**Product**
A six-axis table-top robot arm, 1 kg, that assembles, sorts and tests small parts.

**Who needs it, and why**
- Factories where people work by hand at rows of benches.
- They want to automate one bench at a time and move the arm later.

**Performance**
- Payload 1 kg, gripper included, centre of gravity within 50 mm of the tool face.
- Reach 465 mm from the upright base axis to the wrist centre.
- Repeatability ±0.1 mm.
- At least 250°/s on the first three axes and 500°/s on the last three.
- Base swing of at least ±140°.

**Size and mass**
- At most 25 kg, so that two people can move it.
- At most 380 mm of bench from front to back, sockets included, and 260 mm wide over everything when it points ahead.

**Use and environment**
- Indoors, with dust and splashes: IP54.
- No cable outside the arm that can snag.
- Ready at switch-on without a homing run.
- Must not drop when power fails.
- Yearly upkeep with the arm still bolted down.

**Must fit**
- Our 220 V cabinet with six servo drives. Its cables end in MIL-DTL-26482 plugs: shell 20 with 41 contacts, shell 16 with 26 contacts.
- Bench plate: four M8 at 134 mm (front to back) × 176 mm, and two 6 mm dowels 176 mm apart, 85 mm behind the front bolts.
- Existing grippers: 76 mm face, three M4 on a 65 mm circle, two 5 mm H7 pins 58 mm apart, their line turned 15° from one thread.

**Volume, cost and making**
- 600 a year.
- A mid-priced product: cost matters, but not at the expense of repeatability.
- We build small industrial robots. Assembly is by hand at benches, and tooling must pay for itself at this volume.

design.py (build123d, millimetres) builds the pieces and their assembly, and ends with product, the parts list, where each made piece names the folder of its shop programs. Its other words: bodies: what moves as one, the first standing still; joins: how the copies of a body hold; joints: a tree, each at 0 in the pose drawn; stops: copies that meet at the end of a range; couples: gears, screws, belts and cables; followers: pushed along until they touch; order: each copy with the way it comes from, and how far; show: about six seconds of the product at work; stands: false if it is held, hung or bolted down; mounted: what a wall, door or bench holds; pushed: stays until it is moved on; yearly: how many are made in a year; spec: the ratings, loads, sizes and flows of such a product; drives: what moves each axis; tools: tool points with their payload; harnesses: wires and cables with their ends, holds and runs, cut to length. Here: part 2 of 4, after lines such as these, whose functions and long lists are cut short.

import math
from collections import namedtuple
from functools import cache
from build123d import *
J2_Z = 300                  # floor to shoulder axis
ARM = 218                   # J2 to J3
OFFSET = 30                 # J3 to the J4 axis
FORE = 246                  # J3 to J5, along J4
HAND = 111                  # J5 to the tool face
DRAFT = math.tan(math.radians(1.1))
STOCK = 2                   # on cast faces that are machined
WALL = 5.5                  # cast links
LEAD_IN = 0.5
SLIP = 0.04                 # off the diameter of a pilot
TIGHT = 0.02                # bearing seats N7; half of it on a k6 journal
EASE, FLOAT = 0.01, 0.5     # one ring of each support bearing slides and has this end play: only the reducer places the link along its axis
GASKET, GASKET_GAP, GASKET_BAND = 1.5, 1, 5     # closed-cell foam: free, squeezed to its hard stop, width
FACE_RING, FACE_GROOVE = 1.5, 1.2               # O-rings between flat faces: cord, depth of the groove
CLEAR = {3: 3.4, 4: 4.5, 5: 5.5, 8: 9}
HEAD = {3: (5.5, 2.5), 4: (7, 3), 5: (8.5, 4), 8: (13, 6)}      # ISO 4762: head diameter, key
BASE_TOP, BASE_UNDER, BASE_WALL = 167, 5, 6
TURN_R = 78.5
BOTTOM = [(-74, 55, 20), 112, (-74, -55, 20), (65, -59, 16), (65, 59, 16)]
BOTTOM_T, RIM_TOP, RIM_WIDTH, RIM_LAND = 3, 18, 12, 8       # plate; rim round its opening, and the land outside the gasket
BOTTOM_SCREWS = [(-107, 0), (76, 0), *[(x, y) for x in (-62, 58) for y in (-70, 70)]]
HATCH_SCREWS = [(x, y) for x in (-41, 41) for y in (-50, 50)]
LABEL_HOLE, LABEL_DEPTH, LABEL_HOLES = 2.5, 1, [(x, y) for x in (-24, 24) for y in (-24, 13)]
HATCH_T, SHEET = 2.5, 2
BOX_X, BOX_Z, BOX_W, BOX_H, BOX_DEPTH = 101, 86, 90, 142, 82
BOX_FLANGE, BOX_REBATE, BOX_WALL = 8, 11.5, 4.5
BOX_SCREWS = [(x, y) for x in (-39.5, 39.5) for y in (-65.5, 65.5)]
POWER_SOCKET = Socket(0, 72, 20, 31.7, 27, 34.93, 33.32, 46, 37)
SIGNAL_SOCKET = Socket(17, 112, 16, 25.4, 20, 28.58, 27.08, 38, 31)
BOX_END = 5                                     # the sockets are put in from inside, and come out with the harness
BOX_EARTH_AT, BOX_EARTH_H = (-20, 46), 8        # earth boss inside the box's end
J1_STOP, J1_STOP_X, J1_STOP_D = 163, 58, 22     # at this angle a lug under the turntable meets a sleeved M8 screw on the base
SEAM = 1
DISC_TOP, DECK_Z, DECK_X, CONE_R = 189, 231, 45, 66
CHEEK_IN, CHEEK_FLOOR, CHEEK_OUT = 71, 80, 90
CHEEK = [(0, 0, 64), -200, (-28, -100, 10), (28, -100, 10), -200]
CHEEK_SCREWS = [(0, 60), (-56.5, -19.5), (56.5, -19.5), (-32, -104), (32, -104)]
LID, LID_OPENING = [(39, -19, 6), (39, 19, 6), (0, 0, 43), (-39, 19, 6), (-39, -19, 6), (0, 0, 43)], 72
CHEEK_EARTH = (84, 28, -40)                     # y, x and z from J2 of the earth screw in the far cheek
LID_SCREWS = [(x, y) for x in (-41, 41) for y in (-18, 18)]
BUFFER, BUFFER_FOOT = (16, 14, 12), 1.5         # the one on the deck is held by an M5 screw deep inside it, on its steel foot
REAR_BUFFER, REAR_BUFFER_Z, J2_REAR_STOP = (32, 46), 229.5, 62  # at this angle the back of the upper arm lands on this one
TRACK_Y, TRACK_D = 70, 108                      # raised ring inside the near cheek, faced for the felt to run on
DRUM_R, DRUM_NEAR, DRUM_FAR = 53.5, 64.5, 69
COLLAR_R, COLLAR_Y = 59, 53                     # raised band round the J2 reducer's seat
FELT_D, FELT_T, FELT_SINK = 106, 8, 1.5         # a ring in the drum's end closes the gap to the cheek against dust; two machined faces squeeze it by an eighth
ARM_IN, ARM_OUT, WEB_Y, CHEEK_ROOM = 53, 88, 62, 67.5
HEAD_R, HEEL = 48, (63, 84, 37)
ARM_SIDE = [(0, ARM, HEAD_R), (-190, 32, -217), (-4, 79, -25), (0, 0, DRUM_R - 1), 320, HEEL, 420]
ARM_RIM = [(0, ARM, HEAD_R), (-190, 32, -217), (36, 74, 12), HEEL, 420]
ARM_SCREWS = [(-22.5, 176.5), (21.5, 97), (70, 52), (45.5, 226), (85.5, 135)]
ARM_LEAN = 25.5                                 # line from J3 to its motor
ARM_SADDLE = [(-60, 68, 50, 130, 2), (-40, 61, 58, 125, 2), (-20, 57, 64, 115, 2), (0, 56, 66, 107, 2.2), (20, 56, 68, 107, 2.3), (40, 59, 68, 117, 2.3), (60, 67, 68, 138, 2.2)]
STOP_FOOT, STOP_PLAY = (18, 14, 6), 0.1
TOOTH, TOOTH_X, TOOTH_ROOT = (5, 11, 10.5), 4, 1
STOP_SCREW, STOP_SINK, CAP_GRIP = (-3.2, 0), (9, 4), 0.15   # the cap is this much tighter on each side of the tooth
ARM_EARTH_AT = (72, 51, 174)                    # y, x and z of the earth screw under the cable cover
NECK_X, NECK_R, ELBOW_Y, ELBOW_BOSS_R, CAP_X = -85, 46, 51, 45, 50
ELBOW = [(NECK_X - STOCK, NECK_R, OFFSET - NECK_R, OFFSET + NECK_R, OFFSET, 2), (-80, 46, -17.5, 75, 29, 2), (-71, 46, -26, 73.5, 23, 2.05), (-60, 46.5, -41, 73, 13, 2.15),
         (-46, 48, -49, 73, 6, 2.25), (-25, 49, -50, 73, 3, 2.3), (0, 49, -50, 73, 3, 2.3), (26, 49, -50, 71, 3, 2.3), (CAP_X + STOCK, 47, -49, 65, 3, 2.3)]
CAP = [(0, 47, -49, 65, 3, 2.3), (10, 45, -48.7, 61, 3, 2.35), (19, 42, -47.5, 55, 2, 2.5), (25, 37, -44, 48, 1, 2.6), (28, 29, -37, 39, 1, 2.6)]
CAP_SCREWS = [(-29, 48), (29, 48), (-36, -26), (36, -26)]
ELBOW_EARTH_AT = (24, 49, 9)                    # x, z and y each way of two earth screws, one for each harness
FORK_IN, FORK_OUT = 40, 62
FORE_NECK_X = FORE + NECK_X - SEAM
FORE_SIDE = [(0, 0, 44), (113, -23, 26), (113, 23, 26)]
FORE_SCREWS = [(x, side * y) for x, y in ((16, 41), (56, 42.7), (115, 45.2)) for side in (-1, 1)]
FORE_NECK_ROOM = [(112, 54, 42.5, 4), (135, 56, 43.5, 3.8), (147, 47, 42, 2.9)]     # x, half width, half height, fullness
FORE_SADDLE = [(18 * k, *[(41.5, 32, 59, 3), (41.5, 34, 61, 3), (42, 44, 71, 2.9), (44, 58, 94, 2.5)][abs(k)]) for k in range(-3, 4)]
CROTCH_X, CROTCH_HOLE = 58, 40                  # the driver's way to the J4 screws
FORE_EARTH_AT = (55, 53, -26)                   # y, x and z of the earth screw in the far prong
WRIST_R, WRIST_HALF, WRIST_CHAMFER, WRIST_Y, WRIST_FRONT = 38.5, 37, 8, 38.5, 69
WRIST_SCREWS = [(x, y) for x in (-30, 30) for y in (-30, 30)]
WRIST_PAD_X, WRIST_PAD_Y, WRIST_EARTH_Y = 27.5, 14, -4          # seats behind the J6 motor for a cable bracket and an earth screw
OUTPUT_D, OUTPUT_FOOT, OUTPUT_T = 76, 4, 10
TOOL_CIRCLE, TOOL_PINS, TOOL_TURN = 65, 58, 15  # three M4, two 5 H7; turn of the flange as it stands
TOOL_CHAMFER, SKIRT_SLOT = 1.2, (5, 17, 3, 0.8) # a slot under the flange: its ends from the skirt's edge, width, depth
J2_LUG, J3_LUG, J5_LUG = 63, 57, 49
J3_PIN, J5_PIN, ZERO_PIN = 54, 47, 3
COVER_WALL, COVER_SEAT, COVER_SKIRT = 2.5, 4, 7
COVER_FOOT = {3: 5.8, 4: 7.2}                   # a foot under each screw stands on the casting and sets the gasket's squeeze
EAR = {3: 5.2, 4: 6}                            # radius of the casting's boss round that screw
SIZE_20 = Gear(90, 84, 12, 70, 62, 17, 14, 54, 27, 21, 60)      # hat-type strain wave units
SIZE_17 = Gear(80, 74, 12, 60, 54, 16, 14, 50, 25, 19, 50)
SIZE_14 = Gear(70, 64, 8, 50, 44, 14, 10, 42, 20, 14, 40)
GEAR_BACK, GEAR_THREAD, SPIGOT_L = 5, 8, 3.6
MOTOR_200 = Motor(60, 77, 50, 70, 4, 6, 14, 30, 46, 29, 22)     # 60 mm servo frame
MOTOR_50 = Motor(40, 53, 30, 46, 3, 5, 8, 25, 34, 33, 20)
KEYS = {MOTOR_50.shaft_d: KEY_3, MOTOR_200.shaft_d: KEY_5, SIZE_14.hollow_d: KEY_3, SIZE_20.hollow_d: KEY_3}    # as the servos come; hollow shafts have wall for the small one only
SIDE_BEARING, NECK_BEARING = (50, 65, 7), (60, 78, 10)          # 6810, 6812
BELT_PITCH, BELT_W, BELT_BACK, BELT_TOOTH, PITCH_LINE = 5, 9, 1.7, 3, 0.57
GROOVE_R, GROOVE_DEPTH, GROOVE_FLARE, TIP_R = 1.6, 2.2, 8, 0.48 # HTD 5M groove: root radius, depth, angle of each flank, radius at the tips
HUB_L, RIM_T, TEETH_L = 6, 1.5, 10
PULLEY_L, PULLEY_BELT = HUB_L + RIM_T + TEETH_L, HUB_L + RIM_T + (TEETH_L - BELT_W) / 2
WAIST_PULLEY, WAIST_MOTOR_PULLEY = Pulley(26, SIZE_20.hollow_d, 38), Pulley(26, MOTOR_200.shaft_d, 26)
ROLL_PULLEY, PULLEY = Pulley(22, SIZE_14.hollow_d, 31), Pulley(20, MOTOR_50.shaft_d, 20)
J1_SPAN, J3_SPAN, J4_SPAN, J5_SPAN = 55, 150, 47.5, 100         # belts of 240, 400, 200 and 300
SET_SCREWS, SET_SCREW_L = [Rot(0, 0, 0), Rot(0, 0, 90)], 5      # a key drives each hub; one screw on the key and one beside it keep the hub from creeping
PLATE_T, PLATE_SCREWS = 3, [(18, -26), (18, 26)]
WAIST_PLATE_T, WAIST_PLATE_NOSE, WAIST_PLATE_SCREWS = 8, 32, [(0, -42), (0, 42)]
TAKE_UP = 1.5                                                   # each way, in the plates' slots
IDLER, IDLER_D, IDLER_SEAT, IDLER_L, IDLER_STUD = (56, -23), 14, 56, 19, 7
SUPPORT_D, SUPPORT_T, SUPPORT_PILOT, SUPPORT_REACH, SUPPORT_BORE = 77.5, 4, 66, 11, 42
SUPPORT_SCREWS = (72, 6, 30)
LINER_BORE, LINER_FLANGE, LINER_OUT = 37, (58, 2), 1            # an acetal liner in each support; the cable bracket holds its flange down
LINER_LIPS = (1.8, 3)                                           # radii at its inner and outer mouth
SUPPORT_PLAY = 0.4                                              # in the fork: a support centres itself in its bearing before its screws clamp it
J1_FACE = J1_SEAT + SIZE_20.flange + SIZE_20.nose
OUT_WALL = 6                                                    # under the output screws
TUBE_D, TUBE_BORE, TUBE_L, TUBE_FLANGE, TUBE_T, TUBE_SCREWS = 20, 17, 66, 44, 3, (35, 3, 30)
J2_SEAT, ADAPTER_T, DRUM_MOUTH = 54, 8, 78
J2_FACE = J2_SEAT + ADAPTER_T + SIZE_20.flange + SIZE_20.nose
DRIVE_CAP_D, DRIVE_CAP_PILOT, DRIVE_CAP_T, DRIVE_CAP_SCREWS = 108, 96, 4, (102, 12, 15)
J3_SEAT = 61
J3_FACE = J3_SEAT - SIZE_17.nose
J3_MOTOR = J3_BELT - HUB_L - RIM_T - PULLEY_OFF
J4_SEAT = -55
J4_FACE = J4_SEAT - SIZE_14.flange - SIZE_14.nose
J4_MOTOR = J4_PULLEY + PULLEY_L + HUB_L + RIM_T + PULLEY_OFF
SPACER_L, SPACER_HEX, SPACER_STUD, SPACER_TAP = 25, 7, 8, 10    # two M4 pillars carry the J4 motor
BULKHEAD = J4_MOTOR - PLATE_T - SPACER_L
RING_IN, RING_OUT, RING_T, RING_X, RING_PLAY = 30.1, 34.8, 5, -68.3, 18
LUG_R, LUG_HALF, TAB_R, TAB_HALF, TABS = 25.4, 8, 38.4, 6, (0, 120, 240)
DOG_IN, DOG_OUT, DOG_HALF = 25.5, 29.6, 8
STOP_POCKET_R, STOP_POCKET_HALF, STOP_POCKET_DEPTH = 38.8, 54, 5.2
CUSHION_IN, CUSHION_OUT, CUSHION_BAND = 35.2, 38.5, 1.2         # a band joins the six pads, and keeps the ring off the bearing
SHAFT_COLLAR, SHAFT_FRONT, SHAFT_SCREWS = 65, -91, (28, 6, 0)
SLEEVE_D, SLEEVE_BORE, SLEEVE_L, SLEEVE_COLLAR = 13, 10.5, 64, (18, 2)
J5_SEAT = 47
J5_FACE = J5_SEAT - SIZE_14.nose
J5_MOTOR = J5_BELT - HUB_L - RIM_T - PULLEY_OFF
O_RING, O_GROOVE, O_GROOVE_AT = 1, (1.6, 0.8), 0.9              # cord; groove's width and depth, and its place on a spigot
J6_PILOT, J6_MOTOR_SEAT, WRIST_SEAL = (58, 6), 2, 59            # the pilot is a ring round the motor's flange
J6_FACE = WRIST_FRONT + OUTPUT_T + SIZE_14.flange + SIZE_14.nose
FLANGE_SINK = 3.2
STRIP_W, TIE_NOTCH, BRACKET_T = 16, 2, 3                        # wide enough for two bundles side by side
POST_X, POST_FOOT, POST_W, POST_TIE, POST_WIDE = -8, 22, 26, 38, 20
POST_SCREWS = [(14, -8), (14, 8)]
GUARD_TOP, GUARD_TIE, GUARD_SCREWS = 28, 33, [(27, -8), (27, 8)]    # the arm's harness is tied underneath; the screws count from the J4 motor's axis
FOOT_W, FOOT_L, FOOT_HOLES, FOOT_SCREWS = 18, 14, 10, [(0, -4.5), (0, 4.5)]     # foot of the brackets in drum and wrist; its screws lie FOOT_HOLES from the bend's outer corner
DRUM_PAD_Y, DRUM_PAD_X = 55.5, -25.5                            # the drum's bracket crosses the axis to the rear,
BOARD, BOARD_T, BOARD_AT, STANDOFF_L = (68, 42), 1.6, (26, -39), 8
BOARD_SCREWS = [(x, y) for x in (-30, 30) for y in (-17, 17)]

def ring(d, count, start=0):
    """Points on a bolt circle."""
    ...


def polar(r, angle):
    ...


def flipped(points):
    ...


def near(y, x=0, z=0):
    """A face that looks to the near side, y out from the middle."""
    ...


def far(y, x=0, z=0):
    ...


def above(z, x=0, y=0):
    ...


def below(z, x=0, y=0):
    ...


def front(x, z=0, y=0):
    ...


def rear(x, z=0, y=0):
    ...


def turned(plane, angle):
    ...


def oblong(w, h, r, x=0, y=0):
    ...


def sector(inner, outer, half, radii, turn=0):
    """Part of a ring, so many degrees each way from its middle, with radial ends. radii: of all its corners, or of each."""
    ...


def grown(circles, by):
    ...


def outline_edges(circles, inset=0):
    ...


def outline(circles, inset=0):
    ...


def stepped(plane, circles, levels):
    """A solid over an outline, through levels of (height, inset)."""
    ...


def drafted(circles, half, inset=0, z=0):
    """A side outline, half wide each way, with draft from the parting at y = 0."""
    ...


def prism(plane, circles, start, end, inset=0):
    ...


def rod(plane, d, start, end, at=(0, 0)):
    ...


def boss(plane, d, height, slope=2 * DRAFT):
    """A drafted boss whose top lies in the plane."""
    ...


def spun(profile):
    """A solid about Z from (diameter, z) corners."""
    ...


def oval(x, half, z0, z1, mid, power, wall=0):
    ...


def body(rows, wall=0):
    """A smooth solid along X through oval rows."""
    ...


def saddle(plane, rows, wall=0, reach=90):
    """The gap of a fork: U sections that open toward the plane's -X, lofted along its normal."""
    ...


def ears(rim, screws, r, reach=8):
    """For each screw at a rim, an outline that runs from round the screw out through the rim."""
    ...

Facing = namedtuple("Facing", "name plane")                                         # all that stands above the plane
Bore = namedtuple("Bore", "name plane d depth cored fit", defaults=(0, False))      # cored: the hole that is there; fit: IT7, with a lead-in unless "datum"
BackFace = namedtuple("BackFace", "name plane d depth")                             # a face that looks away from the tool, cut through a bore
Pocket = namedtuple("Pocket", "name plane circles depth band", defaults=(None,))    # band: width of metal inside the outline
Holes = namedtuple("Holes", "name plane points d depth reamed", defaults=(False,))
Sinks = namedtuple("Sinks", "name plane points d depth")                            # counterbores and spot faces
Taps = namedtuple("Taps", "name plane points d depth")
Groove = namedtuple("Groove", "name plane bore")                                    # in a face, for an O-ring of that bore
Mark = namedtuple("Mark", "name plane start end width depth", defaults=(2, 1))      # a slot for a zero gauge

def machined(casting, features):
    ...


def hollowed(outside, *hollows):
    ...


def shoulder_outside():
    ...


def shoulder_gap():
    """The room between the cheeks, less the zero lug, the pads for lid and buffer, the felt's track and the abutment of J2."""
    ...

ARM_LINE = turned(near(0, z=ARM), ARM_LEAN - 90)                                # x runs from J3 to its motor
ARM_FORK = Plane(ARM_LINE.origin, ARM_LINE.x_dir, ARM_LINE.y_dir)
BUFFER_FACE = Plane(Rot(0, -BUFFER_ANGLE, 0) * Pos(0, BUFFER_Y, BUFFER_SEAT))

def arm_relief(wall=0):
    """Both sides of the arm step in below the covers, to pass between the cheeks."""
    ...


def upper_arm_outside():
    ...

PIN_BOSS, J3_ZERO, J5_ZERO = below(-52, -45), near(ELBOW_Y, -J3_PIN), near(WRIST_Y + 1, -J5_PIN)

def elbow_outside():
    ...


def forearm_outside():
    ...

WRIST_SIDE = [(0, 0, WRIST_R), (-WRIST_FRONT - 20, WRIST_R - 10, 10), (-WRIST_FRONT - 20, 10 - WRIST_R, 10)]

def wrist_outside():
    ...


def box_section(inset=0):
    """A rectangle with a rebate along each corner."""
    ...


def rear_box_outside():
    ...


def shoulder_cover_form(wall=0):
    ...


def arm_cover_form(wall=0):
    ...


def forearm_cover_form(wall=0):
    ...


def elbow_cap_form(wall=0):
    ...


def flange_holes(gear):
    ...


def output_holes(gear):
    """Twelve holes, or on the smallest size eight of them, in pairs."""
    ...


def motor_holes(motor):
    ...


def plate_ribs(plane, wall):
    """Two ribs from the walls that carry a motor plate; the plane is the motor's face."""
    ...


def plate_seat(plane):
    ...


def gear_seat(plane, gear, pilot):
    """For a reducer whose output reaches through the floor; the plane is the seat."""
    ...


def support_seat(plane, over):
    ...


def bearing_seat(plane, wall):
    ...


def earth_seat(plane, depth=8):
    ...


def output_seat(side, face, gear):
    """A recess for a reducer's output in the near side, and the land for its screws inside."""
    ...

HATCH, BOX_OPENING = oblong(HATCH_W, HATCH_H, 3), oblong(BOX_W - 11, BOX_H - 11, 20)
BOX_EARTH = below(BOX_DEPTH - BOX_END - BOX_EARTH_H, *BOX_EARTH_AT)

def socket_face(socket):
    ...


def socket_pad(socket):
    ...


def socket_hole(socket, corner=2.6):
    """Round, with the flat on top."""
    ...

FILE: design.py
@cache
def rear_box_room():
    with BuildPart() as part:
        add(stepped(Plane.XY, box_section(BOX_WALL), [(-STOCK, 0), (BOX_DEPTH - BOX_END, BOX_DEPTH * DRAFT)]))
        fillet(part.edges().group_by(Axis.Z)[-1], 1.8)
        for socket in (POWER_SOCKET, SIGNAL_SOCKET):
            add(boss(socket_pad(socket), socket.flange + 4, STOCK + 1, 0.5), mode=Mode.SUBTRACT)
        add(boss(BOX_EARTH.offset(STOCK), 11, BOX_EARTH_H + STOCK + 1, 0.1), mode=Mode.SUBTRACT)
    return part.part


REAR_BOX_FEATURES = [
    Facing("Gasket face", below(0)),
    *[Bore("Socket seat", socket_pad(socket), socket.flange + 0.6, STOCK) for socket in (POWER_SOCKET, SIGNAL_SOCKET)],
    *earth_seat(BOX_EARTH),
    Holes("Screws", below(0), BOX_SCREWS, CLEAR[5], BOX_FLANGE + STOCK + 1),
    Sinks("Screw seats", above(BOX_FLANGE + STOCK), [circle[:2] for circle in oblong(BOX_W, BOX_H, 3.8)], 15, STOCK),
    *[Bore("Socket hole, roughed", socket_face(socket), socket.d - 2, BOX_END + 1) for socket in (POWER_SOCKET, SIGNAL_SOCKET)],
    *[Pocket("Socket hole with its flat", socket_face(socket), socket_hole(socket), BOX_END + 1) for socket in (POWER_SOCKET, SIGNAL_SOCKET)],
]


def make_rear_box():
    return machined(hollowed(rear_box_outside(), rear_box_room()), REAR_BOX_FEATURES)


# ---------------------------------------------------------------- Shoulder
J2_SUPPORT = turned(far(CHEEK_FLOOR, z=J2_Z), 90)                               # x runs down the cheek
SHOULDER_EARTH = far(*CHEEK_EARTH[:2], J2_Z + CHEEK_EARTH[2])


@cache
def shoulder_room():
    out = CHEEK_OUT + STOCK
    with BuildPart() as part:
        add(prism(near(0, z=J2_Z), CHEEK, -out, out, WALL))                                             # a tray in each cheek
        add([prism(near(0, z=J2_Z), ear, -out, out) for ear in ears(outline(CHEEK), CHEEK_SCREWS, EAR[4])], mode=Mode.SUBTRACT)
        add(rod(near(0, z=J2_Z), 300, -CHEEK_IN - 6, CHEEK_IN + 6), mode=Mode.SUBTRACT)
        add([boss(face(CHEEK_FLOOR + STOCK, z=J2_Z), 122, 8) for face in (near, far)], mode=Mode.SUBTRACT)
        add(boss(SHOULDER_EARTH.offset(STOCK), 12, 6), mode=Mode.SUBTRACT)
        add([rod(face(0, z=J2_Z), d - 4, y - 1, out) for face, d, y in ((near, DRIVE_CAP_PILOT, TRACK_Y - STOCK), (far, SUPPORT_PILOT, CHEEK_IN))])
        add(prism(near(0), oblong(66, 29, 9, 0, DECK_Z - 20.5), -CHEEK_IN - 7, CHEEK_IN + 7))           # cable tunnel under the deck
        add(prism(Plane.XY, oblong(75, 92, 8), DECK_Z - 30, DECK_Z - 6.5))
        add(rod(Plane.XY, LID_OPENING, J1_FACE + OUT_WALL + STOCK, DECK_Z + STOCK))
        add(boss(below(REAR_BUFFER_Z - 14, *REAR_BUFFER), 12, 11, 0.1), mode=Mode.SUBTRACT)
    return part.part


@cache
def shoulder_skirt_room():
    low, high, inner = BASE_TOP + SEAM - STOCK, DISC_TOP - 7, 2 * (TURN_R - WALL)
    half = polar(J1_STOP_X, J1_STOP)[1] - J1_STOP_D / 2
    with BuildPart() as part:
        add(spun([(0, low), (inner, low), (inner - 1, high - 4), (inner - 8, high), (SIZE_20.out_d - 4, high), (SIZE_20.out_d - 4, J1_FACE - STOCK), (0, J1_FACE - STOCK)]))
        add(prism(Plane.XY, oblong(28, 2 * half, 2, -J1_STOP_X - 4), low, high + 1), mode=Mode.SUBTRACT)    # stop lug
    return part.part


SHOULDER_FEATURES = [
    Facing("Skirt", below(BASE_TOP + SEAM)),
    Bore("J1 output recess", below(DISC_TOP - 7), SIZE_20.out_d, J1_FACE - DISC_TOP + 7, 0, True),
    Bore("Hollow shaft pilot", below(J1_FACE), TUBE_D, OUT_WALL + STOCK + 1, 0, True),
    Holes("J1 output screws", below(J1_FACE), output_holes(SIZE_20), CLEAR[3], OUT_WALL + 3),
    Taps("Hollow shaft screws", below(J1_FACE), flipped(ring(*TUBE_SCREWS)), 3, OUT_WALL + 1.5),
    Pocket("Lid seat", above(DECK_Z + STOCK), grown(LID, 0.5), STOCK, 15),
    Sinks("Buffer seat", above(REAR_BUFFER_Z + STOCK), [REAR_BUFFER], BUFFER[0] + 5, STOCK),
    Taps("Buffer screw", above(REAR_BUFFER_Z), [REAR_BUFFER], 5, 10),
    Bore("Rebate for its gasket", above(DECK_Z), LID_OPENING + 2 * GASKET_BAND + 0.6, GASKET_GAP, LID_OPENING),
    Bore("Land for the output screws", above(J1_FACE + OUT_WALL + STOCK), SIZE_20.out_d, STOCK),
    Taps("Lid screws", above(DECK_Z), LID_SCREWS, 3, 7.5),
    *[Facing("Cover face", face(CHEEK_OUT, z=J2_Z)) for face in (near, far)],
    Bore("Drive cap seat", near(CHEEK_OUT, z=J2_Z), DRIVE_CAP_D + 0.6, CHEEK_OUT - CHEEK_FLOOR, DRIVE_CAP_PILOT - 4),
    Bore("Drive cap pilot", near(CHEEK_FLOOR, z=J2_Z), DRIVE_CAP_PILOT, CHEEK_FLOOR - TRACK_Y + STOCK + 1, DRIVE_CAP_PILOT - 4, True),
    BackFace("Felt track", near(TRACK_Y, z=J2_Z), TRACK_D + 3, 2 * STOCK),
    Taps("Drive cap screws, blind", near(CHEEK_FLOOR, z=J2_Z), ring(*DRIVE_CAP_SCREWS), 3, 6.8),
    Taps("Cover screws", near(CHEEK_OUT, z=J2_Z), CHEEK_SCREWS, 4, 8.5),
    *support_seat(J2_SUPPORT, STOCK),
    *earth_seat(SHOULDER_EARTH),
    Taps("Cover screws", far(CHEEK_OUT, z=J2_Z), flipped(CHEEK_SCREWS), 4, 8.5),
    Mark("J1 zero mark", front(-TURN_R, BASE_TOP + SEAM), (0, -1), (0, 6)),
    Mark("J2 zero mark", front(-J2_LUG, J2_Z, -CHEEK_IN), (-3, 0), (6, 0), ZERO_PIN, 2),
]


def make_shoulder():
    return machined(hollowed(shoulder_outside(), shoulder_gap(), shoulder_room(), shoulder_skirt_room()), SHOULDER_FEATURES)


# ---------------------------------------------------------------- Upper arm
J3_MOTOR_FACE = Plane(ARM_LINE.location * Pos(J3_SPAN, 0, J3_MOTOR) * Rot(0, 0, 180))
KEEL, ARM_EARTH = below(-DRUM_R - 0.5), far(*ARM_EARTH_AT)
DRUM_PAD = far(DRUM_PAD_Y, DRUM_PAD_X)                                          # faced with the bearing's shoulder
J3_SUPPORT = turned(far(ELBOW_Y + SUPPORT_REACH, z=ARM), 90 - ARM_LEAN)


@cache
def upper_arm_room():
    out = ARM_OUT + STOCK
    with BuildPart() as part:
        add(drafted(ARM_SIDE, out, WALL))
        add(arm_relief(WALL), mode=Mode.SUBTRACT)
        add(saddle(ARM_FORK, ARM_SADDLE, WALL), mode=Mode.SUBTRACT)
        for ear in ears(outline(ARM_RIM), ARM_SCREWS, EAR[4]):
            add([prism(near(0), ear, side * (ARM_OUT - 15), side * (out + 1)) for side in (-1, 1)], mode=Mode.SUBTRACT)
        for start, end in ((ARM_OUT - WALL, out + 1), (-out - 1, WALL - ARM_OUT)):                      # a land under the gasket where the cover's rim cuts the corner
            add(rod(near(0), 44, start, end, ARM_RIM[2][:2]) - prism(near(0), ARM_RIM, start, end, WALL + 0.5), mode=Mode.SUBTRACT)
        add(prism(ARM_EARTH, [(0, 0, 6), (12, -5, 7)], -13, STOCK), mode=Mode.SUBTRACT)
        add(rod(near(0, z=ARM), 2 * HEAD_R + 4, -J3_SUPPORT.origin.Y - STOCK, J3_SEAT + 6), mode=Mode.SUBTRACT)
        add(rod(near(0), 2 * DRUM_R - 4, J2_SEAT - 11, out), mode=Mode.SUBTRACT)                        # ring for the J2 drive
        add(plate_ribs(J3_MOTOR_FACE, 44), mode=Mode.SUBTRACT)
        add([rod(near(0, z=ARM), SUPPORT_PILOT - 4, -out, out), rod(near(0, z=ARM), SIZE_17.d - 4, J3_SEAT + STOCK, out)])
        add([rod(near(0), DRUM_MOUTH - 4, 0, J2_SEAT + STOCK), rod(near(0), SIZE_20.d - 4, J2_SEAT + STOCK, DRUM_NEAR + STOCK), rod(far(0), SIDE_BEARING[1] - 8, 0, DRUM_FAR + STOCK)])
        add(prism(DRUM_PAD, oblong(15, FOOT_W, 3, -3), -10.5, STOCK), mode=Mode.SUBTRACT)               # pad for the cable bracket
    return part.part


UPPER_ARM_FEATURES = [
    *[Facing("Cover face", face(ARM_OUT)) for face in (near, far)],
    Bore("Drum end", near(DRUM_NEAR + STOCK + 1), 2 * COLLAR_R + 2, STOCK + 1, SIZE_20.d - 4),
    Bore("Felt seat", near(DRUM_NEAR), FELT_D + 0.5, FELT_SINK, SIZE_20.d - 4),
    Bore("J2 drive seat", near(DRUM_NEAR - FELT_SINK), SIZE_20.d, DRUM_NEAR - FELT_SINK - J2_SEAT, DRUM_MOUTH - 4, True),
    Bore("J2 motor passage", near(J2_SEAT), DRUM_MOUTH, 12, DRUM_MOUTH - 4),
    Taps("J2 drive screws", near(J2_SEAT), flange_holes(SIZE_20), 3, 12.5),
    Bore("Way in for the J3 reducer", near(ARM_OUT, z=ARM), SIZE_17.d + 1, 16, SIZE_17.d - 4),
    *gear_seat(near(J3_SEAT, z=ARM), SIZE_17, 6),
    *plate_seat(J3_MOTOR_FACE),
    Taps("Cover screws", near(ARM_OUT), ARM_SCREWS, 4, 8.5),
    Bore("Drum end", far(DRUM_FAR + STOCK), 2 * DRUM_R + 2, STOCK, SIDE_BEARING[1] - 8),
    *bearing_seat(far(DRUM_FAR), DRUM_FAR - DRUM_PAD_Y - 1),
    Taps("Cable bracket screws", DRUM_PAD, FOOT_SCREWS, 3, 7),
    *support_seat(J3_SUPPORT, 5),
    *earth_seat(ARM_EARTH),
    Taps("Cover screws", far(ARM_OUT), flipped(ARM_SCREWS), 4, 8.5),
    Pocket("Flat where the gate was", KEEL.offset(2 * STOCK), oblong(26, 36, 9), 2 * STOCK),
    Pocket("Seat of the stop block", BUFFER_FACE.offset(1), oblong(*STOP_FOOT[:2], 3.1), STOP_FOOT[2] + 1, 9),
    Taps("Stop block screw", BUFFER_FACE.offset(-STOP_FOOT[2]), [STOP_SCREW], 5, 9.2),
    Mark("J2 zero mark", front(-J2_LUG, 0, -DRUM_NEAR), (1, 0), (-9, 0), ZERO_PIN, 2),
    Mark("J3 zero mark", front(-J3_LUG, ARM, -ARM_IN), (-1, 0), (10, 0), ZERO_PIN, J3_LUG - J3_PIN + 2),
]


def make_upper_arm():
    return machined(hollowed(upper_arm_outside(), upper_arm_room()), UPPER_ARM_FEATURES)


# ---------------------------------------------------------------- Elbow
J4_MOTOR_FACE = turned(front(J4_MOTOR, OFFSET - J4_SPAN), 90)
SPACERS = [(y, x + OFFSET - J4_SPAN) for x, y in PLATE_SCREWS]
NECK_STEP = front(RING_X - STOP_POCKET_DEPTH, OFFSET)                           # floor of the bearing's bore
ELBOW_EARTHS = [rear(*ELBOW_EARTH_AT[:2], side * ELBOW_EARTH_AT[2]) for side in (-1, 1)]


def cap_rim(inset=0):
    return rear(0).to_local_coords(oval(*CAP[0], inset))


@cache
def elbow_room():
    with BuildPart() as part:
        add(body(ELBOW, WALL))
        split(bisect_by=rear(-64))
        add(prism(rear(0), oblong(120, 120, 5, 0, 47), -90, BULKHEAD + STOCK), mode=Mode.SUBTRACT)      # bulkhead
        add([boss(far(OUT_WALL + STOCK - J3_FACE), SIZE_17.out_d + 8, 20, 0.2), boss(near(10 - ELBOW_Y), SIDE_BEARING[1] + 10, 20)], mode=Mode.SUBTRACT)
        add([prism(rear(CAP_X), ear, -13, STOCK + 1) for ear in ears(cap_rim(), CAP_SCREWS, EAR[3])], mode=Mode.SUBTRACT)
        add([prism(seat, [(0, 0, 5.5), (0, 18, 4)], -12, STOCK) for seat in ELBOW_EARTHS], mode=Mode.SUBTRACT)
        add([rod(near(0), SIZE_17.out_d - 20, 0, ELBOW_Y + STOCK), rod(near(0), SIZE_17.out_d - 4, J3_FACE + STOCK, ELBOW_Y + STOCK), rod(far(0), SIDE_BEARING[1] - 8, 0, ELBOW_Y + STOCK)])
        add([rod(rear(0, OFFSET), d, NECK_X - STOCK, end) for d, end in
             ((SIZE_14.back_d + 4, BULKHEAD + 5), (SIZE_14.d - 4, J4_SEAT - STOCK), (NECK_BEARING[1] - 4, NECK_X + NECK_BEARING[2] - STOCK))])
    return part.part


ELBOW_FEATURES = [
    *[Facing("Side", face(ELBOW_Y)) for face in (near, far)],
    *bearing_seat(far(ELBOW_Y), 16),
    *output_seat(ELBOW_Y, J3_FACE, SIZE_17),
    Facing("Neck", front(NECK_X, OFFSET)),
    Bore("J4 bearing seat", front(NECK_X, OFFSET), NECK_BEARING[1], NECK_STEP.origin.X - NECK_X, SIZE_14.d - 4, True),
    Bore("J4 reducer seat", NECK_STEP, SIZE_14.d, J4_SEAT - NECK_STEP.origin.X, SIZE_14.back_d + 4, True),
    *[Pocket("Stop pocket", NECK_STEP, sector(STOP_POCKET_R - 8, STOP_POCKET_R, STOP_POCKET_HALF, 2.6, turn - 90), STOP_POCKET_DEPTH) for turn in TABS],
    Taps("J4 reducer screws", front(J4_SEAT, OFFSET), flange_holes(SIZE_14), 3, BULKHEAD + STOCK - J4_SEAT + 1.5),
    Facing("Cap face", rear(CAP_X)),
    Sinks("Spacer seats", rear(BULKHEAD + STOCK), SPACERS, 13, STOCK),
    Taps("Cap screws", rear(CAP_X), CAP_SCREWS, 3, 7.5),
    Taps("Spacer threads", rear(BULKHEAD), SPACERS, 4, SPACER_STUD + 1.5),
    *[feature for seat in ELBOW_EARTHS for feature in earth_seat(seat)],
    Holes("J3 zero hole", J3_ZERO, [(0, 0)], ZERO_PIN, 5, True),
    Mark("J4 zero mark", near(NECK_R, NECK_X, OFFSET), (-3, 0), (10, 0)),
    Holes("Pin hole", PIN_BOSS, [(0, 0)], 3, 3),
]


def make_elbow():
    return machined(hollowed(elbow_outside(), elbow_room()), ELBOW_FEATURES)


# ---------------------------------------------------------------- Forearm
J5_MOTOR_FACE = turned(near(J5_MOTOR, J5_SPAN), 180)
J5_SUPPORT, FORE_EARTH = far(WRIST_Y + SUPPORT_REACH), far(*FORE_EARTH_AT)
NECK_LAND = FORE + SHAFT_FRONT - OUT_WALL


@cache
def forearm_room():
    out, wall = FORK_OUT + STOCK, WALL - 1
    with BuildPart() as part:
        add(drafted(FORE_SIDE, out, wall))
        add(saddle(Plane.XY, FORE_SADDLE, wall), mode=Mode.SUBTRACT)
        for ear in ears(outline(FORE_SIDE), FORE_SCREWS, EAR[3]):
            add([prism(near(0), ear, side * (FORK_OUT - 18), side * (out + 1)) for side in (-1, 1)], mode=Mode.SUBTRACT)
        add(rod(near(0), 84, -J5_SUPPORT.origin.Y - STOCK, J5_SEAT + 5), mode=Mode.SUBTRACT)
        add([*plate_ribs(J5_MOTOR_FACE, 46), boss(near(IDLER_SEAT + STOCK, *IDLER), 11, 26), boss(FORE_EARTH.offset(STOCK), 11, 22)], mode=Mode.SUBTRACT)
        add([rod(near(0), SIZE_14.out_d - 2, FORK_IN - 1, out), rod(near(0), SIZE_14.d - 4, J5_SEAT + STOCK, out), rod(far(0), SUPPORT_PILOT - 4, FORK_IN - 1, out)])
        add(Solid.make_loft([oval(x, y, -z, z, 0, n) for x, y, z, n in FORE_NECK_ROOM], ruled=True))
        add(rod(rear(0), CROTCH_HOLE - 4, CROTCH_X - 5, CROTCH_X + 20))
    return part.part


FOREARM_FEATURES = [
    *[Facing("Cover face", face(FORK_OUT)) for face in (near, far)],
    *gear_seat(near(J5_SEAT), SIZE_14, 5),
    *plate_seat(J5_MOTOR_FACE),
    Sinks("Idler seat", near(IDLER_SEAT + STOCK), [IDLER], 13, STOCK),
    Taps("Idler stud", near(IDLER_SEAT), [IDLER], 4, IDLER_STUD + 1.5),
    *support_seat(J5_SUPPORT, FORK_OUT - J5_SUPPORT.origin.Y),
    *earth_seat(FORE_EARTH),
    *[Taps("Cover screws", face(FORK_OUT), FORE_SCREWS, 3, 8.5) for face in (near, far)],
    Facing("Neck", rear(FORE_NECK_X)),
    Bore("J4 shaft recess", rear(FORE_NECK_X), SHAFT_COLLAR, NECK_X - SEAM - SHAFT_FRONT, 0, True),
    Holes("J4 shaft screws", rear(FORE + SHAFT_FRONT), ring(*SHAFT_SCREWS), CLEAR[4], OUT_WALL + 3),
    Holes("Cable way", rear(FORE + SHAFT_FRONT), [(0, 0)], 15, OUT_WALL + 3),
    Bore("Access hole", front(CROTCH_X - 2), CROTCH_HOLE, 14, CROTCH_HOLE - 4),
    Bore("Land for the J4 screws", front(NECK_LAND - STOCK), CROTCH_HOLE - 1, STOCK),
    Mark("J4 zero mark", near(NECK_R + 2, FORE_NECK_X), (3, 0), (-6, 0), depth=3),
    Mark("J5 zero mark", front(-J5_LUG, 0, -FORK_IN), (0, 0), (15, 0), ZERO_PIN, J5_LUG - J5_PIN + 2),
]


def make_forearm():
    return machined(hollowed(forearm_outside(), forearm_room()), FOREARM_FEATURES)


# ---------------------------------------------------------------- Wrist
WRIST_PAD, WRIST_EARTH = front(WRIST_PAD_X, y=WRIST_PAD_Y), front(WRIST_PAD_X, y=WRIST_EARTH_Y)

@cache
def wrist_room():
    with BuildPart() as part:
        add(prism(near(0), WRIST_SIDE, WALL - WRIST_HALF, WRIST_HALF - WALL, WALL - 0.5))
        fillet(part.edges().filter_by(Plane.XZ), 7)
        split(bisect_by=rear(11 - WRIST_FRONT))
        add([boss(far(OUT_WALL + STOCK - J5_FACE), SIZE_14.out_d + 6, 9), boss(near(9.5 - WRIST_Y), 2 * WRIST_R, 9)], mode=Mode.SUBTRACT)
        add([rod(near(0), SIZE_14.out_d - 20, 0, WRIST_Y + STOCK), rod(near(0), SIZE_14.out_d - 4, J5_FACE + STOCK, WRIST_Y + STOCK), rod(far(0), SIDE_BEARING[1] - 8, 0, WRIST_Y + STOCK)])
        add(rod(front(0), J6_PILOT[0] - 4, WRIST_FRONT - 13, WRIST_FRONT + STOCK))
        add([prism(WRIST_PAD, [(*p, 4.5) for p in FOOT_SCREWS], -8, STOCK), boss(WRIST_EARTH.offset(STOCK), 11, 10)], mode=Mode.SUBTRACT)
    return part.part


WRIST_FEATURES = [
    *[Facing("Side", face(WRIST_Y)) for face in (near, far)],
    *bearing_seat(far(WRIST_Y), 10),
    *output_seat(WRIST_Y, J5_FACE, SIZE_14),
    Facing("Front", front(-WRIST_FRONT)),
    Bore("O-ring seat", front(-WRIST_FRONT), WRIST_SEAL + 2 * FACE_RING + 0.5, FACE_GROOVE, J6_PILOT[0] - 4),
    Bore("J6 pilot", front(FACE_GROOVE - WRIST_FRONT), J6_PILOT[0], 11, J6_PILOT[0] - 4, True),
    Taps("J6 housing screws", front(-WRIST_FRONT), WRIST_SCREWS, 4, 7.5),
    Sinks("Bracket seat", WRIST_PAD.offset(STOCK), [(0, 0)], 20, STOCK),
    Taps("Bracket screws", WRIST_PAD, FOOT_SCREWS, 3, 7),
    *earth_seat(WRIST_EARTH, 6),
    Holes("J5 zero hole", J5_ZERO, [(0, 0)], ZERO_PIN, 4.5, True),
]


def make_wrist():
    return machined(hollowed(wrist_outside(), wrist_room()), WRIST_FEATURES)


# ================================================================ Moulded covers

def cover_parts(form, rim, screws, d):
    """Outside with the screw pockets and feet, the room inside, and the screw holes."""
    r, high = HEAD[d][0] / 2 + 0.5, 40
    pockets = [stepped(Plane.XY, ear, [(COVER_SEAT, 0), (high, -1)]) for ear in ears(rim, screws, r)]
    bulges = [stepped(Plane.XY, ear, [(-2, 0), (high, -1.1)]) for ear in ears(rim, screws, r + 2)]
    feet = [rod(Plane.XY, COVER_FOOT[d], -GASKET_GAP, 0, p) for p in screws]
    holes = [boss(below(-GASKET_GAP - 1, *p), CLEAR[d], COVER_SEAT + GASKET_GAP + 1, DRAFT / 2) for p in screws]
    return form().cut(*pockets).fuse(*feet), form(COVER_WALL).cut(*bulges), holes


def moulded(outside, room, holes):
    with BuildPart() as part:
        add(outside)
        add(room, mode=Mode.SUBTRACT)
        add(holes, mode=Mode.SUBTRACT)
    return part.part


def shoulder_cover_parts():
    return cover_parts(shoulder_cover_form, outline(CHEEK), CHEEK_SCREWS, 4)


@cache
def belt_cover_parts():
    return cover_parts(arm_cover_form, outline(ARM_RIM), ARM_SCREWS, 4)


def cable_cover_parts():
    outside, room, holes = belt_cover_parts()
    return mirror(outside, Plane.XZ), mirror(room, Plane.XZ), [mirror(hole, Plane.XZ) for hole in holes]


def forearm_cover_parts():
    return cover_parts(forearm_cover_form, outline(FORE_SIDE), FORE_SCREWS, 3)


def elbow_cap_parts():
    return cover_parts(elbow_cap_form, cap_rim(), CAP_SCREWS, 3)


def make_shoulder_cover():
    return moulded(*shoulder_cover_parts())


def make_belt_cover():
    return moulded(*belt_cover_parts())


def make_cable_cover():
    return moulded(*cable_cover_parts())


def make_forearm_cover():
    return moulded(*forearm_cover_parts())


def make_elbow_cap():
    return moulded(*elbow_cap_parts())


# ================================================================ Stops of J2 and J4

STOP_TOOTH = oblong(*TOOTH[:2], 1, TOOTH_X)
STOP_BLOCK = grown(oblong(*STOP_FOOT[:2], 3.3), -STOP_PLAY / 2)
STOP_BLOCK_FEATURES = [Sinks("Counterbore", above(TOOTH_ROOT), [STOP_SCREW], STOP_SINK[0], STOP_SINK[1] + TOOTH_ROOT),
                       Holes("Screw", above(-STOP_SINK[1]), [STOP_SCREW], CLEAR[5], STOP_FOOT[2] - STOP_SINK[1] + 0.5)]


def make_stop_block():
    with BuildPart() as part:
        extrude(Face(outline(STOP_BLOCK)), STOP_FOOT[2], dir=(0, 0, -1))
        extrude(Face(outline(STOP_TOOTH)), TOOTH[2], dir=(0, 0, 1))
        fillet(part.faces().filter_by(Plane.XY).sort_by(Axis.Z)[1].inner_wires()[0].edges(), TOOTH_ROOT)
    return machined(part.part, STOP_BLOCK_FEATURES)


def stop_cap_parts():
    """Outside, the room for the tooth, and a recess over the screw's head."""
    with BuildPart() as outside:
        add(stepped(Plane.XY, oblong(*BUFFER[:2], 2), [(0, 0), (BUFFER[2], BUFFER[2] * DRAFT / 2)]))
        fillet(outside.edges().group_by(Axis.Z)[-1], 1)
    room = stepped(Plane.XY, STOP_TOOTH, [(-0.2, -0.7), (TOOTH_ROOT, CAP_GRIP), (TOOTH[2], CAP_GRIP + TOOTH[2] * DRAFT / 2)])
    return outside.part, room, [boss(above(1.2, *STOP_SCREW), STOP_SINK[0] - 0.3, 1.4)]


def make_stop_cap():
    return moulded(*stop_cap_parts())


def make_stop_ring():
    with BuildPart() as part:
        with BuildSketch() as plan:
            Circle(RING_OUT)
            Circle(RING_IN, mode=Mode.SUBTRACT)
            add(Face(outline(sector(LUG_R, RING_IN + 2, LUG_HALF, 0.5))))
            add([Face(outline(sector(RING_OUT - 2, TAB_R, TAB_HALF, 0.5, turn))) for turn in TABS])
            fillet(plan.vertices().filter_by(lambda v: abs(v.Y) > 1 and round(math.hypot(v.X, v.Y), 2) in (RING_IN, RING_OUT)), 0.4)
        extrude(amount=RING_T)
    return part.part


def make_stop_cushion():
    """Two pads for each pocket, on a band. They are a sixth smaller than the pocket, which they fill under load."""
    half = (STOP_POCKET_HALF - TAB_HALF - RING_PLAY) / 2
    pads = [sector(CUSHION_IN, CUSHION_OUT, half, (2.4, 0.5, 0.5, 0.5)[::side], turn + side * (STOP_POCKET_HALF - half)) for turn in TABS for side in (1, -1)]
    with BuildPart() as part:
        with BuildSketch():
            Circle(CUSHION_OUT + 0.2)
            Circle(CUSHION_IN - 0.2, mode=Mode.SUBTRACT)
        extrude(amount=CUSHION_BAND)
        add([stepped(above(CUSHION_BAND), pad, [(0, 0), (RING_T, RING_T * DRAFT / 2)]) for pad in pads])
    return part.part


# ================================================================ Turned pieces: profiles of (diameter, z), then their holes; but for the J6 output

def lathed(profile, features=()):
    with BuildPart() as part:
        with BuildSketch(Plane.XZ):
            with BuildLine():
                Polyline([(d / 2, z) for d, z in profile], close=True)
            make_face()
        revolve(axis=Axis.Z)
    return machined(part.part, features)


def led_in(d, z, inward, way, size=LEAD_IN):
    """A chamfered corner: from the face at z to the diameter d, which runs on along way."""
    return [(d - 2 * size * inward, z), (d, z + way * size)]


TUBE_PROFILE = [(TUBE_BORE, 0.5 - TUBE_L), (TUBE_BORE + 1, -TUBE_L), *led_in(TUBE_D - 0.1, -TUBE_L, 1, 1), (TUBE_D - 0.1, 0), (TUBE_FLANGE, 0),
                *led_in(TUBE_FLANGE, TUBE_T, 1, -1)[::-1], *led_in(TUBE_BORE, TUBE_T, -1, -1, 2)]
TUBE_FEATURES = [Holes("Screws", above(TUBE_T), ring(*TUBE_SCREWS), CLEAR[3], TUBE_T + 1)]

SUPPORT_END, JOURNAL = -SUPPORT_REACH - SIDE_BEARING[2], SIDE_BEARING[0] - EASE
LINER_SEAT, LINER_END = SUPPORT_T - LINER_FLANGE[1] - 0.1, SUPPORT_END - LINER_OUT
SUPPORT_PROFILE = [*led_in(SUPPORT_BORE, SUPPORT_END, -1, 1)[::-1], *led_in(JOURNAL, SUPPORT_END, 1, 1), (JOURNAL, FLOAT - SUPPORT_REACH),
                   (SIDE_BEARING[0] + 4, FLOAT - SUPPORT_REACH), (SIDE_BEARING[0] + 4, -8), *led_in(SUPPORT_PILOT - SUPPORT_PLAY, -8, 1, 1), (SUPPORT_PILOT - SUPPORT_PLAY, 0),
                   (SUPPORT_D, 0), (SUPPORT_D, SUPPORT_T), (LINER_FLANGE[0] + 0.4, SUPPORT_T), (LINER_FLANGE[0] + 0.4, LINER_SEAT), *led_in(SUPPORT_BORE, LINER_SEAT, -1, -1)]
SUPPORT_FEATURES = [Holes("Screws", above(SUPPORT_T), ring(*SUPPORT_SCREWS), CLEAR[3], SUPPORT_T + 1)]

LINER_TOP = LINER_SEAT + LINER_FLANGE[1]
LINER_OUTSIDE = [*led_in(SUPPORT_BORE - 0.1, LINER_END, 1, 1, 0.3), (SUPPORT_BORE - 0.1, LINER_SEAT), (LINER_FLANGE[0], LINER_SEAT), (LINER_FLANGE[0], LINER_TOP)]

DISH = J2_FACE - CHEEK_FLOOR
DRIVE_CAP_PROFILE = [(SIZE_20.d + 1.5, -3), *led_in(DRIVE_CAP_PILOT - SLIP, -3, 1, 1), (DRIVE_CAP_PILOT - SLIP, 0), (DRIVE_CAP_D, 0), (DRIVE_CAP_D, DRIVE_CAP_T),
                     (SIZE_20.out_d + 14, DRIVE_CAP_T), (SIZE_20.out_d + 8, DRIVE_CAP_T + 3), *led_in(SIZE_20.out_d + 8, DISH + DRIVE_CAP_T, 1, -1, 1.5)[::-1],
                     (40, DISH + DRIVE_CAP_T), (40, DISH), (SIZE_20.out_d, DISH), *led_in(SIZE_20.out_d, 0, -1, 1)[::-1], (SIZE_20.d + 1.5, 0)]
DRIVE_CAP_FEATURES = [Holes("Cheek screws", above(DRIVE_CAP_T), ring(*DRIVE_CAP_SCREWS), CLEAR[3], DRIVE_CAP_T + 1),
                      Holes("Output screws", above(DISH + DRIVE_CAP_T), output_holes(SIZE_20), CLEAR[3], DRIVE_CAP_T + 1)]

SHAFT_FLOOR, SHAFT_STEP, SHAFT_D = J4_FACE - SHAFT_FRONT, J4_FACE - NECK_X, NECK_BEARING[0] + TIGHT / 2
DOG_END, DOG_START = J4_FACE - RING_X + 0.2, -5
DOG_GAP = Pocket("All of the rim but the dog", below(DOG_END), sector(DOG_IN - 3.2, DOG_OUT + 3.2, 180 - DOG_HALF, 3.1, 90), DOG_START - DOG_END)
ROLL_SHAFT_PROFILE = [(SLEEVE_D, 0), (SIZE_14.out_d, 0), *led_in(SIZE_14.out_d, DOG_START, -1, 1)[::-1], (2 * DOG_IN, DOG_END), (2 * DOG_OUT, DOG_END), (2 * DOG_OUT, DOG_START),
                      (SHAFT_D, DOG_START + 0.8), (SHAFT_D, SHAFT_STEP),
                      (SHAFT_COLLAR - SLIP, SHAFT_STEP), *led_in(SHAFT_COLLAR - SLIP, SHAFT_FLOOR, 1, -1)[::-1], (SLEEVE_COLLAR[0] + 0.4, SHAFT_FLOOR),
                      (SLEEVE_COLLAR[0] + 0.4, SHAFT_FLOOR - SLEEVE_COLLAR[1]), *led_in(SLEEVE_D, SHAFT_FLOOR - SLEEVE_COLLAR[1], -1, -1)]
SHAFT_SINK = 3.5
ROLL_SHAFT_FEATURES = [DOG_GAP, Holes("Output screws", above(SHAFT_FLOOR), output_holes(SIZE_14), CLEAR[3], SHAFT_FLOOR + 1),
                       Sinks("Counterbores", above(SHAFT_FLOOR), output_holes(SIZE_14), 6, SHAFT_SINK),
                       Taps("Forearm screws", above(SHAFT_FLOOR), ring(*SHAFT_SCREWS), 4, 8)]

SLEEVE_PROFILE = [*led_in(SLEEVE_BORE, -SLEEVE_L, -1, 1)[::-1], *led_in(SLEEVE_D - 0.1, -SLEEVE_L, 1, 1, 0.3), (SLEEVE_D - 0.1, -SLEEVE_COLLAR[1]),
                  (SLEEVE_COLLAR[0], -SLEEVE_COLLAR[1]), (SLEEVE_COLLAR[0], 0), *led_in(SLEEVE_BORE, 0, -1, -1, 1.2)]


def spigot(gear, motor, z):
    """The end of a motor adapter that goes into a reducer, with its O-ring groove, and the bore for the motor's pilot."""
    d, root, a = gear.spigot - SLIP, gear.spigot - 2 * O_GROOVE[1], z + O_GROOVE_AT
    return [(d, z), (d, a), (root, a), (root, a + O_GROOVE[0]), (d, a + O_GROOVE[0]), *led_in(d, z + SPIGOT_L, 1, -1, 0.3)[::-1], (motor.pilot, z + SPIGOT_L)]


def motor_seal(motor):
    """The bore of the O-ring under a motor's flange."""
    return motor.pilot + 3


ADAPTER_PROFILE = [*led_in(MOTOR_200.pilot, 0, -1, 1)[::-1], *led_in(SIZE_20.d - SLIP, 0, 1, 1), (SIZE_20.d - SLIP, ADAPTER_T), *spigot(SIZE_20, MOTOR_200, ADAPTER_T)]
ADAPTER_FEATURES = [Holes("Reducer screws", below(0), flange_holes(SIZE_20), CLEAR[3], ADAPTER_T + 1),
                    Taps("Motor screws", below(0), motor_holes(MOTOR_200), 4, ADAPTER_T + 1.5),
                    Groove("O-ring groove", below(0), motor_seal(MOTOR_200))]

OUTPUT_BLANK, MOTOR_ROOM = 104, MOTOR_50.corner_d + 1
OUTPUT_PROFILE = [*led_in(MOTOR_50.pilot, -J6_MOTOR_SEAT, -1, 1)[::-1], (MOTOR_ROOM, -J6_MOTOR_SEAT), (MOTOR_ROOM, -J6_PILOT[1]),
                  *led_in(J6_PILOT[0] - SLIP, -J6_PILOT[1], 1, 1), (J6_PILOT[0] - SLIP, 0), (OUTPUT_BLANK, 0),
                  (OUTPUT_BLANK, OUTPUT_FOOT), (OUTPUT_D, OUTPUT_FOOT), (OUTPUT_D, OUTPUT_T), *spigot(SIZE_14, MOTOR_50, OUTPUT_T)]
OUTPUT_CORNERS = [(a * x, b * y) for a, b in ((1, 1), (-1, 1), (-1, -1), (1, -1))
                  for x, y in [(WRIST_R, WRIST_HALF - WRIST_CHAMFER), (WRIST_HALF - WRIST_CHAMFER, WRIST_R)][::a * b]]
OUTPUT_FEATURES = [Holes("Corner screws", below(0), WRIST_SCREWS, CLEAR[4], OUTPUT_FOOT + 1),
                   Taps("Motor screws", below(-J6_MOTOR_SEAT), motor_holes(MOTOR_50), 3, 8),
                   Groove("O-ring groove", below(-J6_MOTOR_SEAT), motor_seal(MOTOR_50)),
                   Taps("Reducer screws", above(OUTPUT_T), flange_holes(SIZE_14), 3, 7),
                   Mark("J6 zero mark", rear(OUTPUT_D / 2, OUTPUT_T), (0, 1), (0, -3))]

FLANGE_T = HAND - J6_FACE
SKIRT = WRIST_FRONT + OUTPUT_T + 0.5 - J6_FACE
FLANGE_PROFILE = [(0, 0), (SIZE_14.out_d, 0), *led_in(SIZE_14.out_d, -4, -1, 1)[::-1], (SIZE_14.d + 2, -4), (SIZE_14.d + 2, SKIRT), (OUTPUT_D, SKIRT),
                  *led_in(OUTPUT_D, FLANGE_T, 1, -1, TOOL_CHAMFER)[::-1], (0, FLANGE_T)]
TOOL_FACE = turned(above(FLANGE_T), TOOL_TURN)
FLANGE_FEATURES = [Holes("Output screws", TOOL_FACE, output_holes(SIZE_14), CLEAR[3], FLANGE_T + 1),
                   Sinks("Counterbores", TOOL_FACE, output_holes(SIZE_14), 6, FLANGE_SINK),
                   Taps("Tool screws", above(FLANGE_T), ring(TOOL_CIRCLE, 3), 4, 8),
                   Holes("Tool dowels", TOOL_FACE, ring(TOOL_PINS, 2), 5, 6, True),
                   Mark("J6 zero mark", rear(OUTPUT_D / 2, SKIRT), (0, -1), (0, 3)),
                   Mark("Slot", near(OUTPUT_D / 2, z=SKIRT), (0, SKIRT_SLOT[0]), (0, SKIRT_SLOT[1]), *SKIRT_SLOT[2:])]


def make_waist_shaft():
    return lathed(TUBE_PROFILE, TUBE_FEATURES)


def make_side_support():
    return lathed(SUPPORT_PROFILE, SUPPORT_FEATURES)


def make_drive_cap():
    return lathed(DRIVE_CAP_PROFILE, DRIVE_CAP_FEATURES)


def make_cable_liner():
    with BuildPart() as part:
        add(lathed([(LINER_BORE, LINER_END), *LINER_OUTSIDE, (LINER_BORE, LINER_TOP)]))
        for k, r in zip((0, -1), LINER_LIPS):
            fillet(part.edges().filter_by(GeomType.CIRCLE).group_by(Axis.Z)[k].sort_by(SortBy.RADIUS)[0], r)
    return part.part


def make_roll_shaft():
    return lathed(ROLL_SHAFT_PROFILE, ROLL_SHAFT_FEATURES)


def make_cable_sleeve():
    return lathed(SLEEVE_PROFILE)


def make_motor_adapter():
    return lathed(ADAPTER_PROFILE, ADAPTER_FEATURES)


def make_output_housing():
    with BuildPart() as part:
        add(lathed(OUTPUT_PROFILE, OUTPUT_FEATURES))
        with BuildSketch():
            Polygon(*OUTPUT_CORNERS, align=None)
        extrude(amount=2 * OUTPUT_T, both=True, mode=Mode.INTERSECT)
    return part.part


def make_tool_flange():
    return lathed(FLANGE_PROFILE, FLANGE_FEATURES)


def tip_d(size):
    return round(size.teeth * BELT_PITCH / math.pi - 2 * PITCH_LINE, 2)


def pulley_profile(size):
    """Hub, one rim, teeth. The two pulleys of a belt have their rims on opposite sides."""
    tip = tip_d(size)
    return [*led_in(size.bore, 0, -1, 1)[::-1], *led_in(size.hub_d, 0, 1, 1, 0.3), (size.hub_d, HUB_L), (tip + 4, HUB_L), (tip + 4, HUB_L + RIM_T), (tip, HUB_L + RIM_T),
            (tip, PULLEY_L), *led_in(size.bore, PULLEY_L, -1, -1)]


def pulley_screws(size):
    return [Taps("Set screw", Plane(turn * rear(size.hub_d / 2, HUB_L / 2).location), [(0, 0)], 3, (size.hub_d - size.bore) / 2 + 1.5) for turn in SET_SCREWS]


def pulley_teeth(size):
    """The toothed outline: for each groove a tip radius, the root, a tip radius and the land that follows."""
    tip, flare = tip_d(size) / 2, math.radians(GROOVE_FLARE)
    root = tip - GROOVE_DEPTH + GROOVE_R
    half = math.degrees(flare + math.asin((GROOVE_R + TIP_R - root * math.sin(flare)) / (tip - TIP_R)))
    return [circle for turn in (360 * k / size.teeth for k in range(size.teeth)) for circle in
            ((*polar(tip - TIP_R, turn - half), TIP_R), (*polar(root, turn), -GROOVE_R), (*polar(tip - TIP_R, turn + half), TIP_R), (0, 0, tip))]


def keyway(bore, start, end):
    """Through a hub, on its +X side."""
    key = KEYS[bore]
    return Solid.make_box(bore / 2 + key.hub, key.side, end - start, Plane((0, -key.side / 2, start)))


def pulley(size):
    with BuildPart() as part:
        add(lathed(pulley_profile(size), pulley_screws(size)))
        with BuildSketch(Plane.XY.offset(PULLEY_L)):
            with BuildLine():
                add(groove := Wire(outline_edges(pulley_teeth(size))[:5]))
                Polyline(groove @ 1, groove @ 1 + Vector(2, 0), groove @ 0 + Vector(2, 0), groove @ 0)
            gap = make_face(mode=Mode.PRIVATE)
            with PolarLocations(0, size.teeth):
                add(gap)
        extrude(amount=-TEETH_L, mode=Mode.SUBTRACT)
        add(keyway(size.bore, 0, PULLEY_L), mode=Mode.SUBTRACT)
    return part.part


def make_pulley():
    return pulley(PULLEY)


def make_roll_pulley():
    return pulley(ROLL_PULLEY)


def make_waist_pulley():
    return pulley(WAIST_PULLEY)


def make_waist_motor_pulley():
    return pulley(WAIST_MOTOR_PULLEY)


# ================================================================ Pieces cut from sheet

def plate(circles, thickness, *holes):
    """An outline with groups of (points, diameter) through it."""
    with BuildPart() as part:
        with BuildSketch():
            add(Face(outline(circles)))
            for points, d in holes:
                with Locations(*points):
                    Circle(d / 2, mode=Mode.SUBTRACT)
        extrude(amount=thickness)
    return part.part


SUNK_HEAD = 6.72                                # ISO 10642 M3


def countersunk(blank, thickness, screws):
    with BuildPart() as part:
        add(blank)
        with Locations(*[(x, y, thickness) for x, y in screws]):
            CounterSinkHole(CLEAR[3] / 2, SUNK_HEAD / 2, counter_sink_angle=90)
    return part.part


ACCESS_FEATURES = [Holes("Blind holes for a nameplate", above(HATCH_T), LABEL_HOLES, LABEL_HOLE, LABEL_DEPTH)]


def make_access_plate():
    return machined(countersunk(plate(HATCH, HATCH_T), HATCH_T, HATCH_SCREWS), ACCESS_FEATURES)


STANDOFFS = [(BOARD_AT[0] + x, BOARD_AT[1] + y) for x, y in BOARD_SCREWS]
STANDOFF_D = 4.2
BOTTOM_FEATURES = [Holes("Standoffs", above(BOTTOM_T), flipped(STANDOFFS), STANDOFF_D, BOTTOM_T + 1),
                   Taps("Cable post screws", above(BOTTOM_T), [(POST_X + x, y) for x, y in POST_SCREWS], 3, BOTTOM_T + 1.5)]


def bottom_plate_blank():
    return plate(BOTTOM, BOTTOM_T, (BOTTOM_SCREWS, CLEAR[3]))


def make_bottom_plate():
    return machined(bottom_plate_blank(), BOTTOM_FEATURES)


def make_shoulder_lid():
    return plate(LID, SHEET, (LID_SCREWS, CLEAR[3]))


MOTOR_PLATE_FEATURES = [Taps("Motor screws", above(PLATE_T), motor_holes(MOTOR_50), 3, PLATE_T + 1.5)]
ROLL_PLATE_FEATURES = [*MOTOR_PLATE_FEATURES, Taps("Cable guard screws", above(PLATE_T), GUARD_SCREWS, 3, PLATE_T + 1.5)]


def motor_plate_blank(screw=3, lugs=(), corner=5):
    (x, y), r = PLATE_SCREWS[1], screw + 1
    with BuildPart() as part:
        add(plate([(x + 2, y, r), (x - 2, y, r), (-16, 16, corner), (-16, -16, corner), (x - 2, -y, r), (x + 2, -y, r), *[(*p, 5) for p in lugs]],
                  PLATE_T, ([(0, 0)], MOTOR_50.pilot + 0.4)))
        with BuildSketch(), Locations(*PLATE_SCREWS):                           # slots, to tension the belt
            SlotCenterToCenter(2 * TAKE_UP, CLEAR[screw])
        extrude(amount=PLATE_T, mode=Mode.SUBTRACT)
    return part.part


def roll_plate_blank():
    """Its lower corners end with the motor's, and clear the elbow's cored wall over the whole take-up."""
    return motor_plate_blank(4, GUARD_SCREWS, 4)


def make_roll_motor_plate():
    return machined(roll_plate_blank(), ROLL_PLATE_FEATURES)


def make_motor_plate():
    return machined(motor_plate_blank(), MOTOR_PLATE_FEATURES)


WAIST_PLATE_FEATURES = [*[Pocket("Slots, to tension the belt", above(WAIST_PLATE_T), [(x + run, y, CLEAR[4] / 2) for run in (-TAKE_UP, TAKE_UP)], WAIST_PLATE_T + 0.4)
                          for x, y in WAIST_PLATE_SCREWS],
                        Taps("Motor screws", above(WAIST_PLATE_T), motor_holes(MOTOR_200), 4, WAIST_PLATE_T + 1.5),
                        Taps("Tension screw", front(-WAIST_PLATE_NOSE, WAIST_PLATE_T / 2), [(0, 0)], 4, 9)]


def waist_plate_blank():
    """Its front corners hug the motor's screws, and so clear the bell over the whole take-up."""
    x, (corner, _) = WAIST_PLATE_NOSE - 8, motor_holes(MOTOR_200)[0]
    half = [(x, x, 8), (*WAIST_PLATE_SCREWS[1], 8), (-corner, corner, 4), (-x, 12, 8)]
    return plate([*half, *[(u, -v, r) for u, v, r in half[::-1]]], WAIST_PLATE_T, ([(0, 0)], MOTOR_200.pilot + 0.6))


def make_waist_motor_plate():
    return machined(waist_plate_blank(), WAIST_PLATE_FEATURES)


def tie_notches(places, width=STRIP_W):
    """Notches in both edges of a strip along X, which keep a cable tie in its place."""
    return [Face(outline(oblong(5, 6, 1, x, side * (width / 2 - TIE_NOTCH + 3)))) for x in places for side in (-1, 1)]
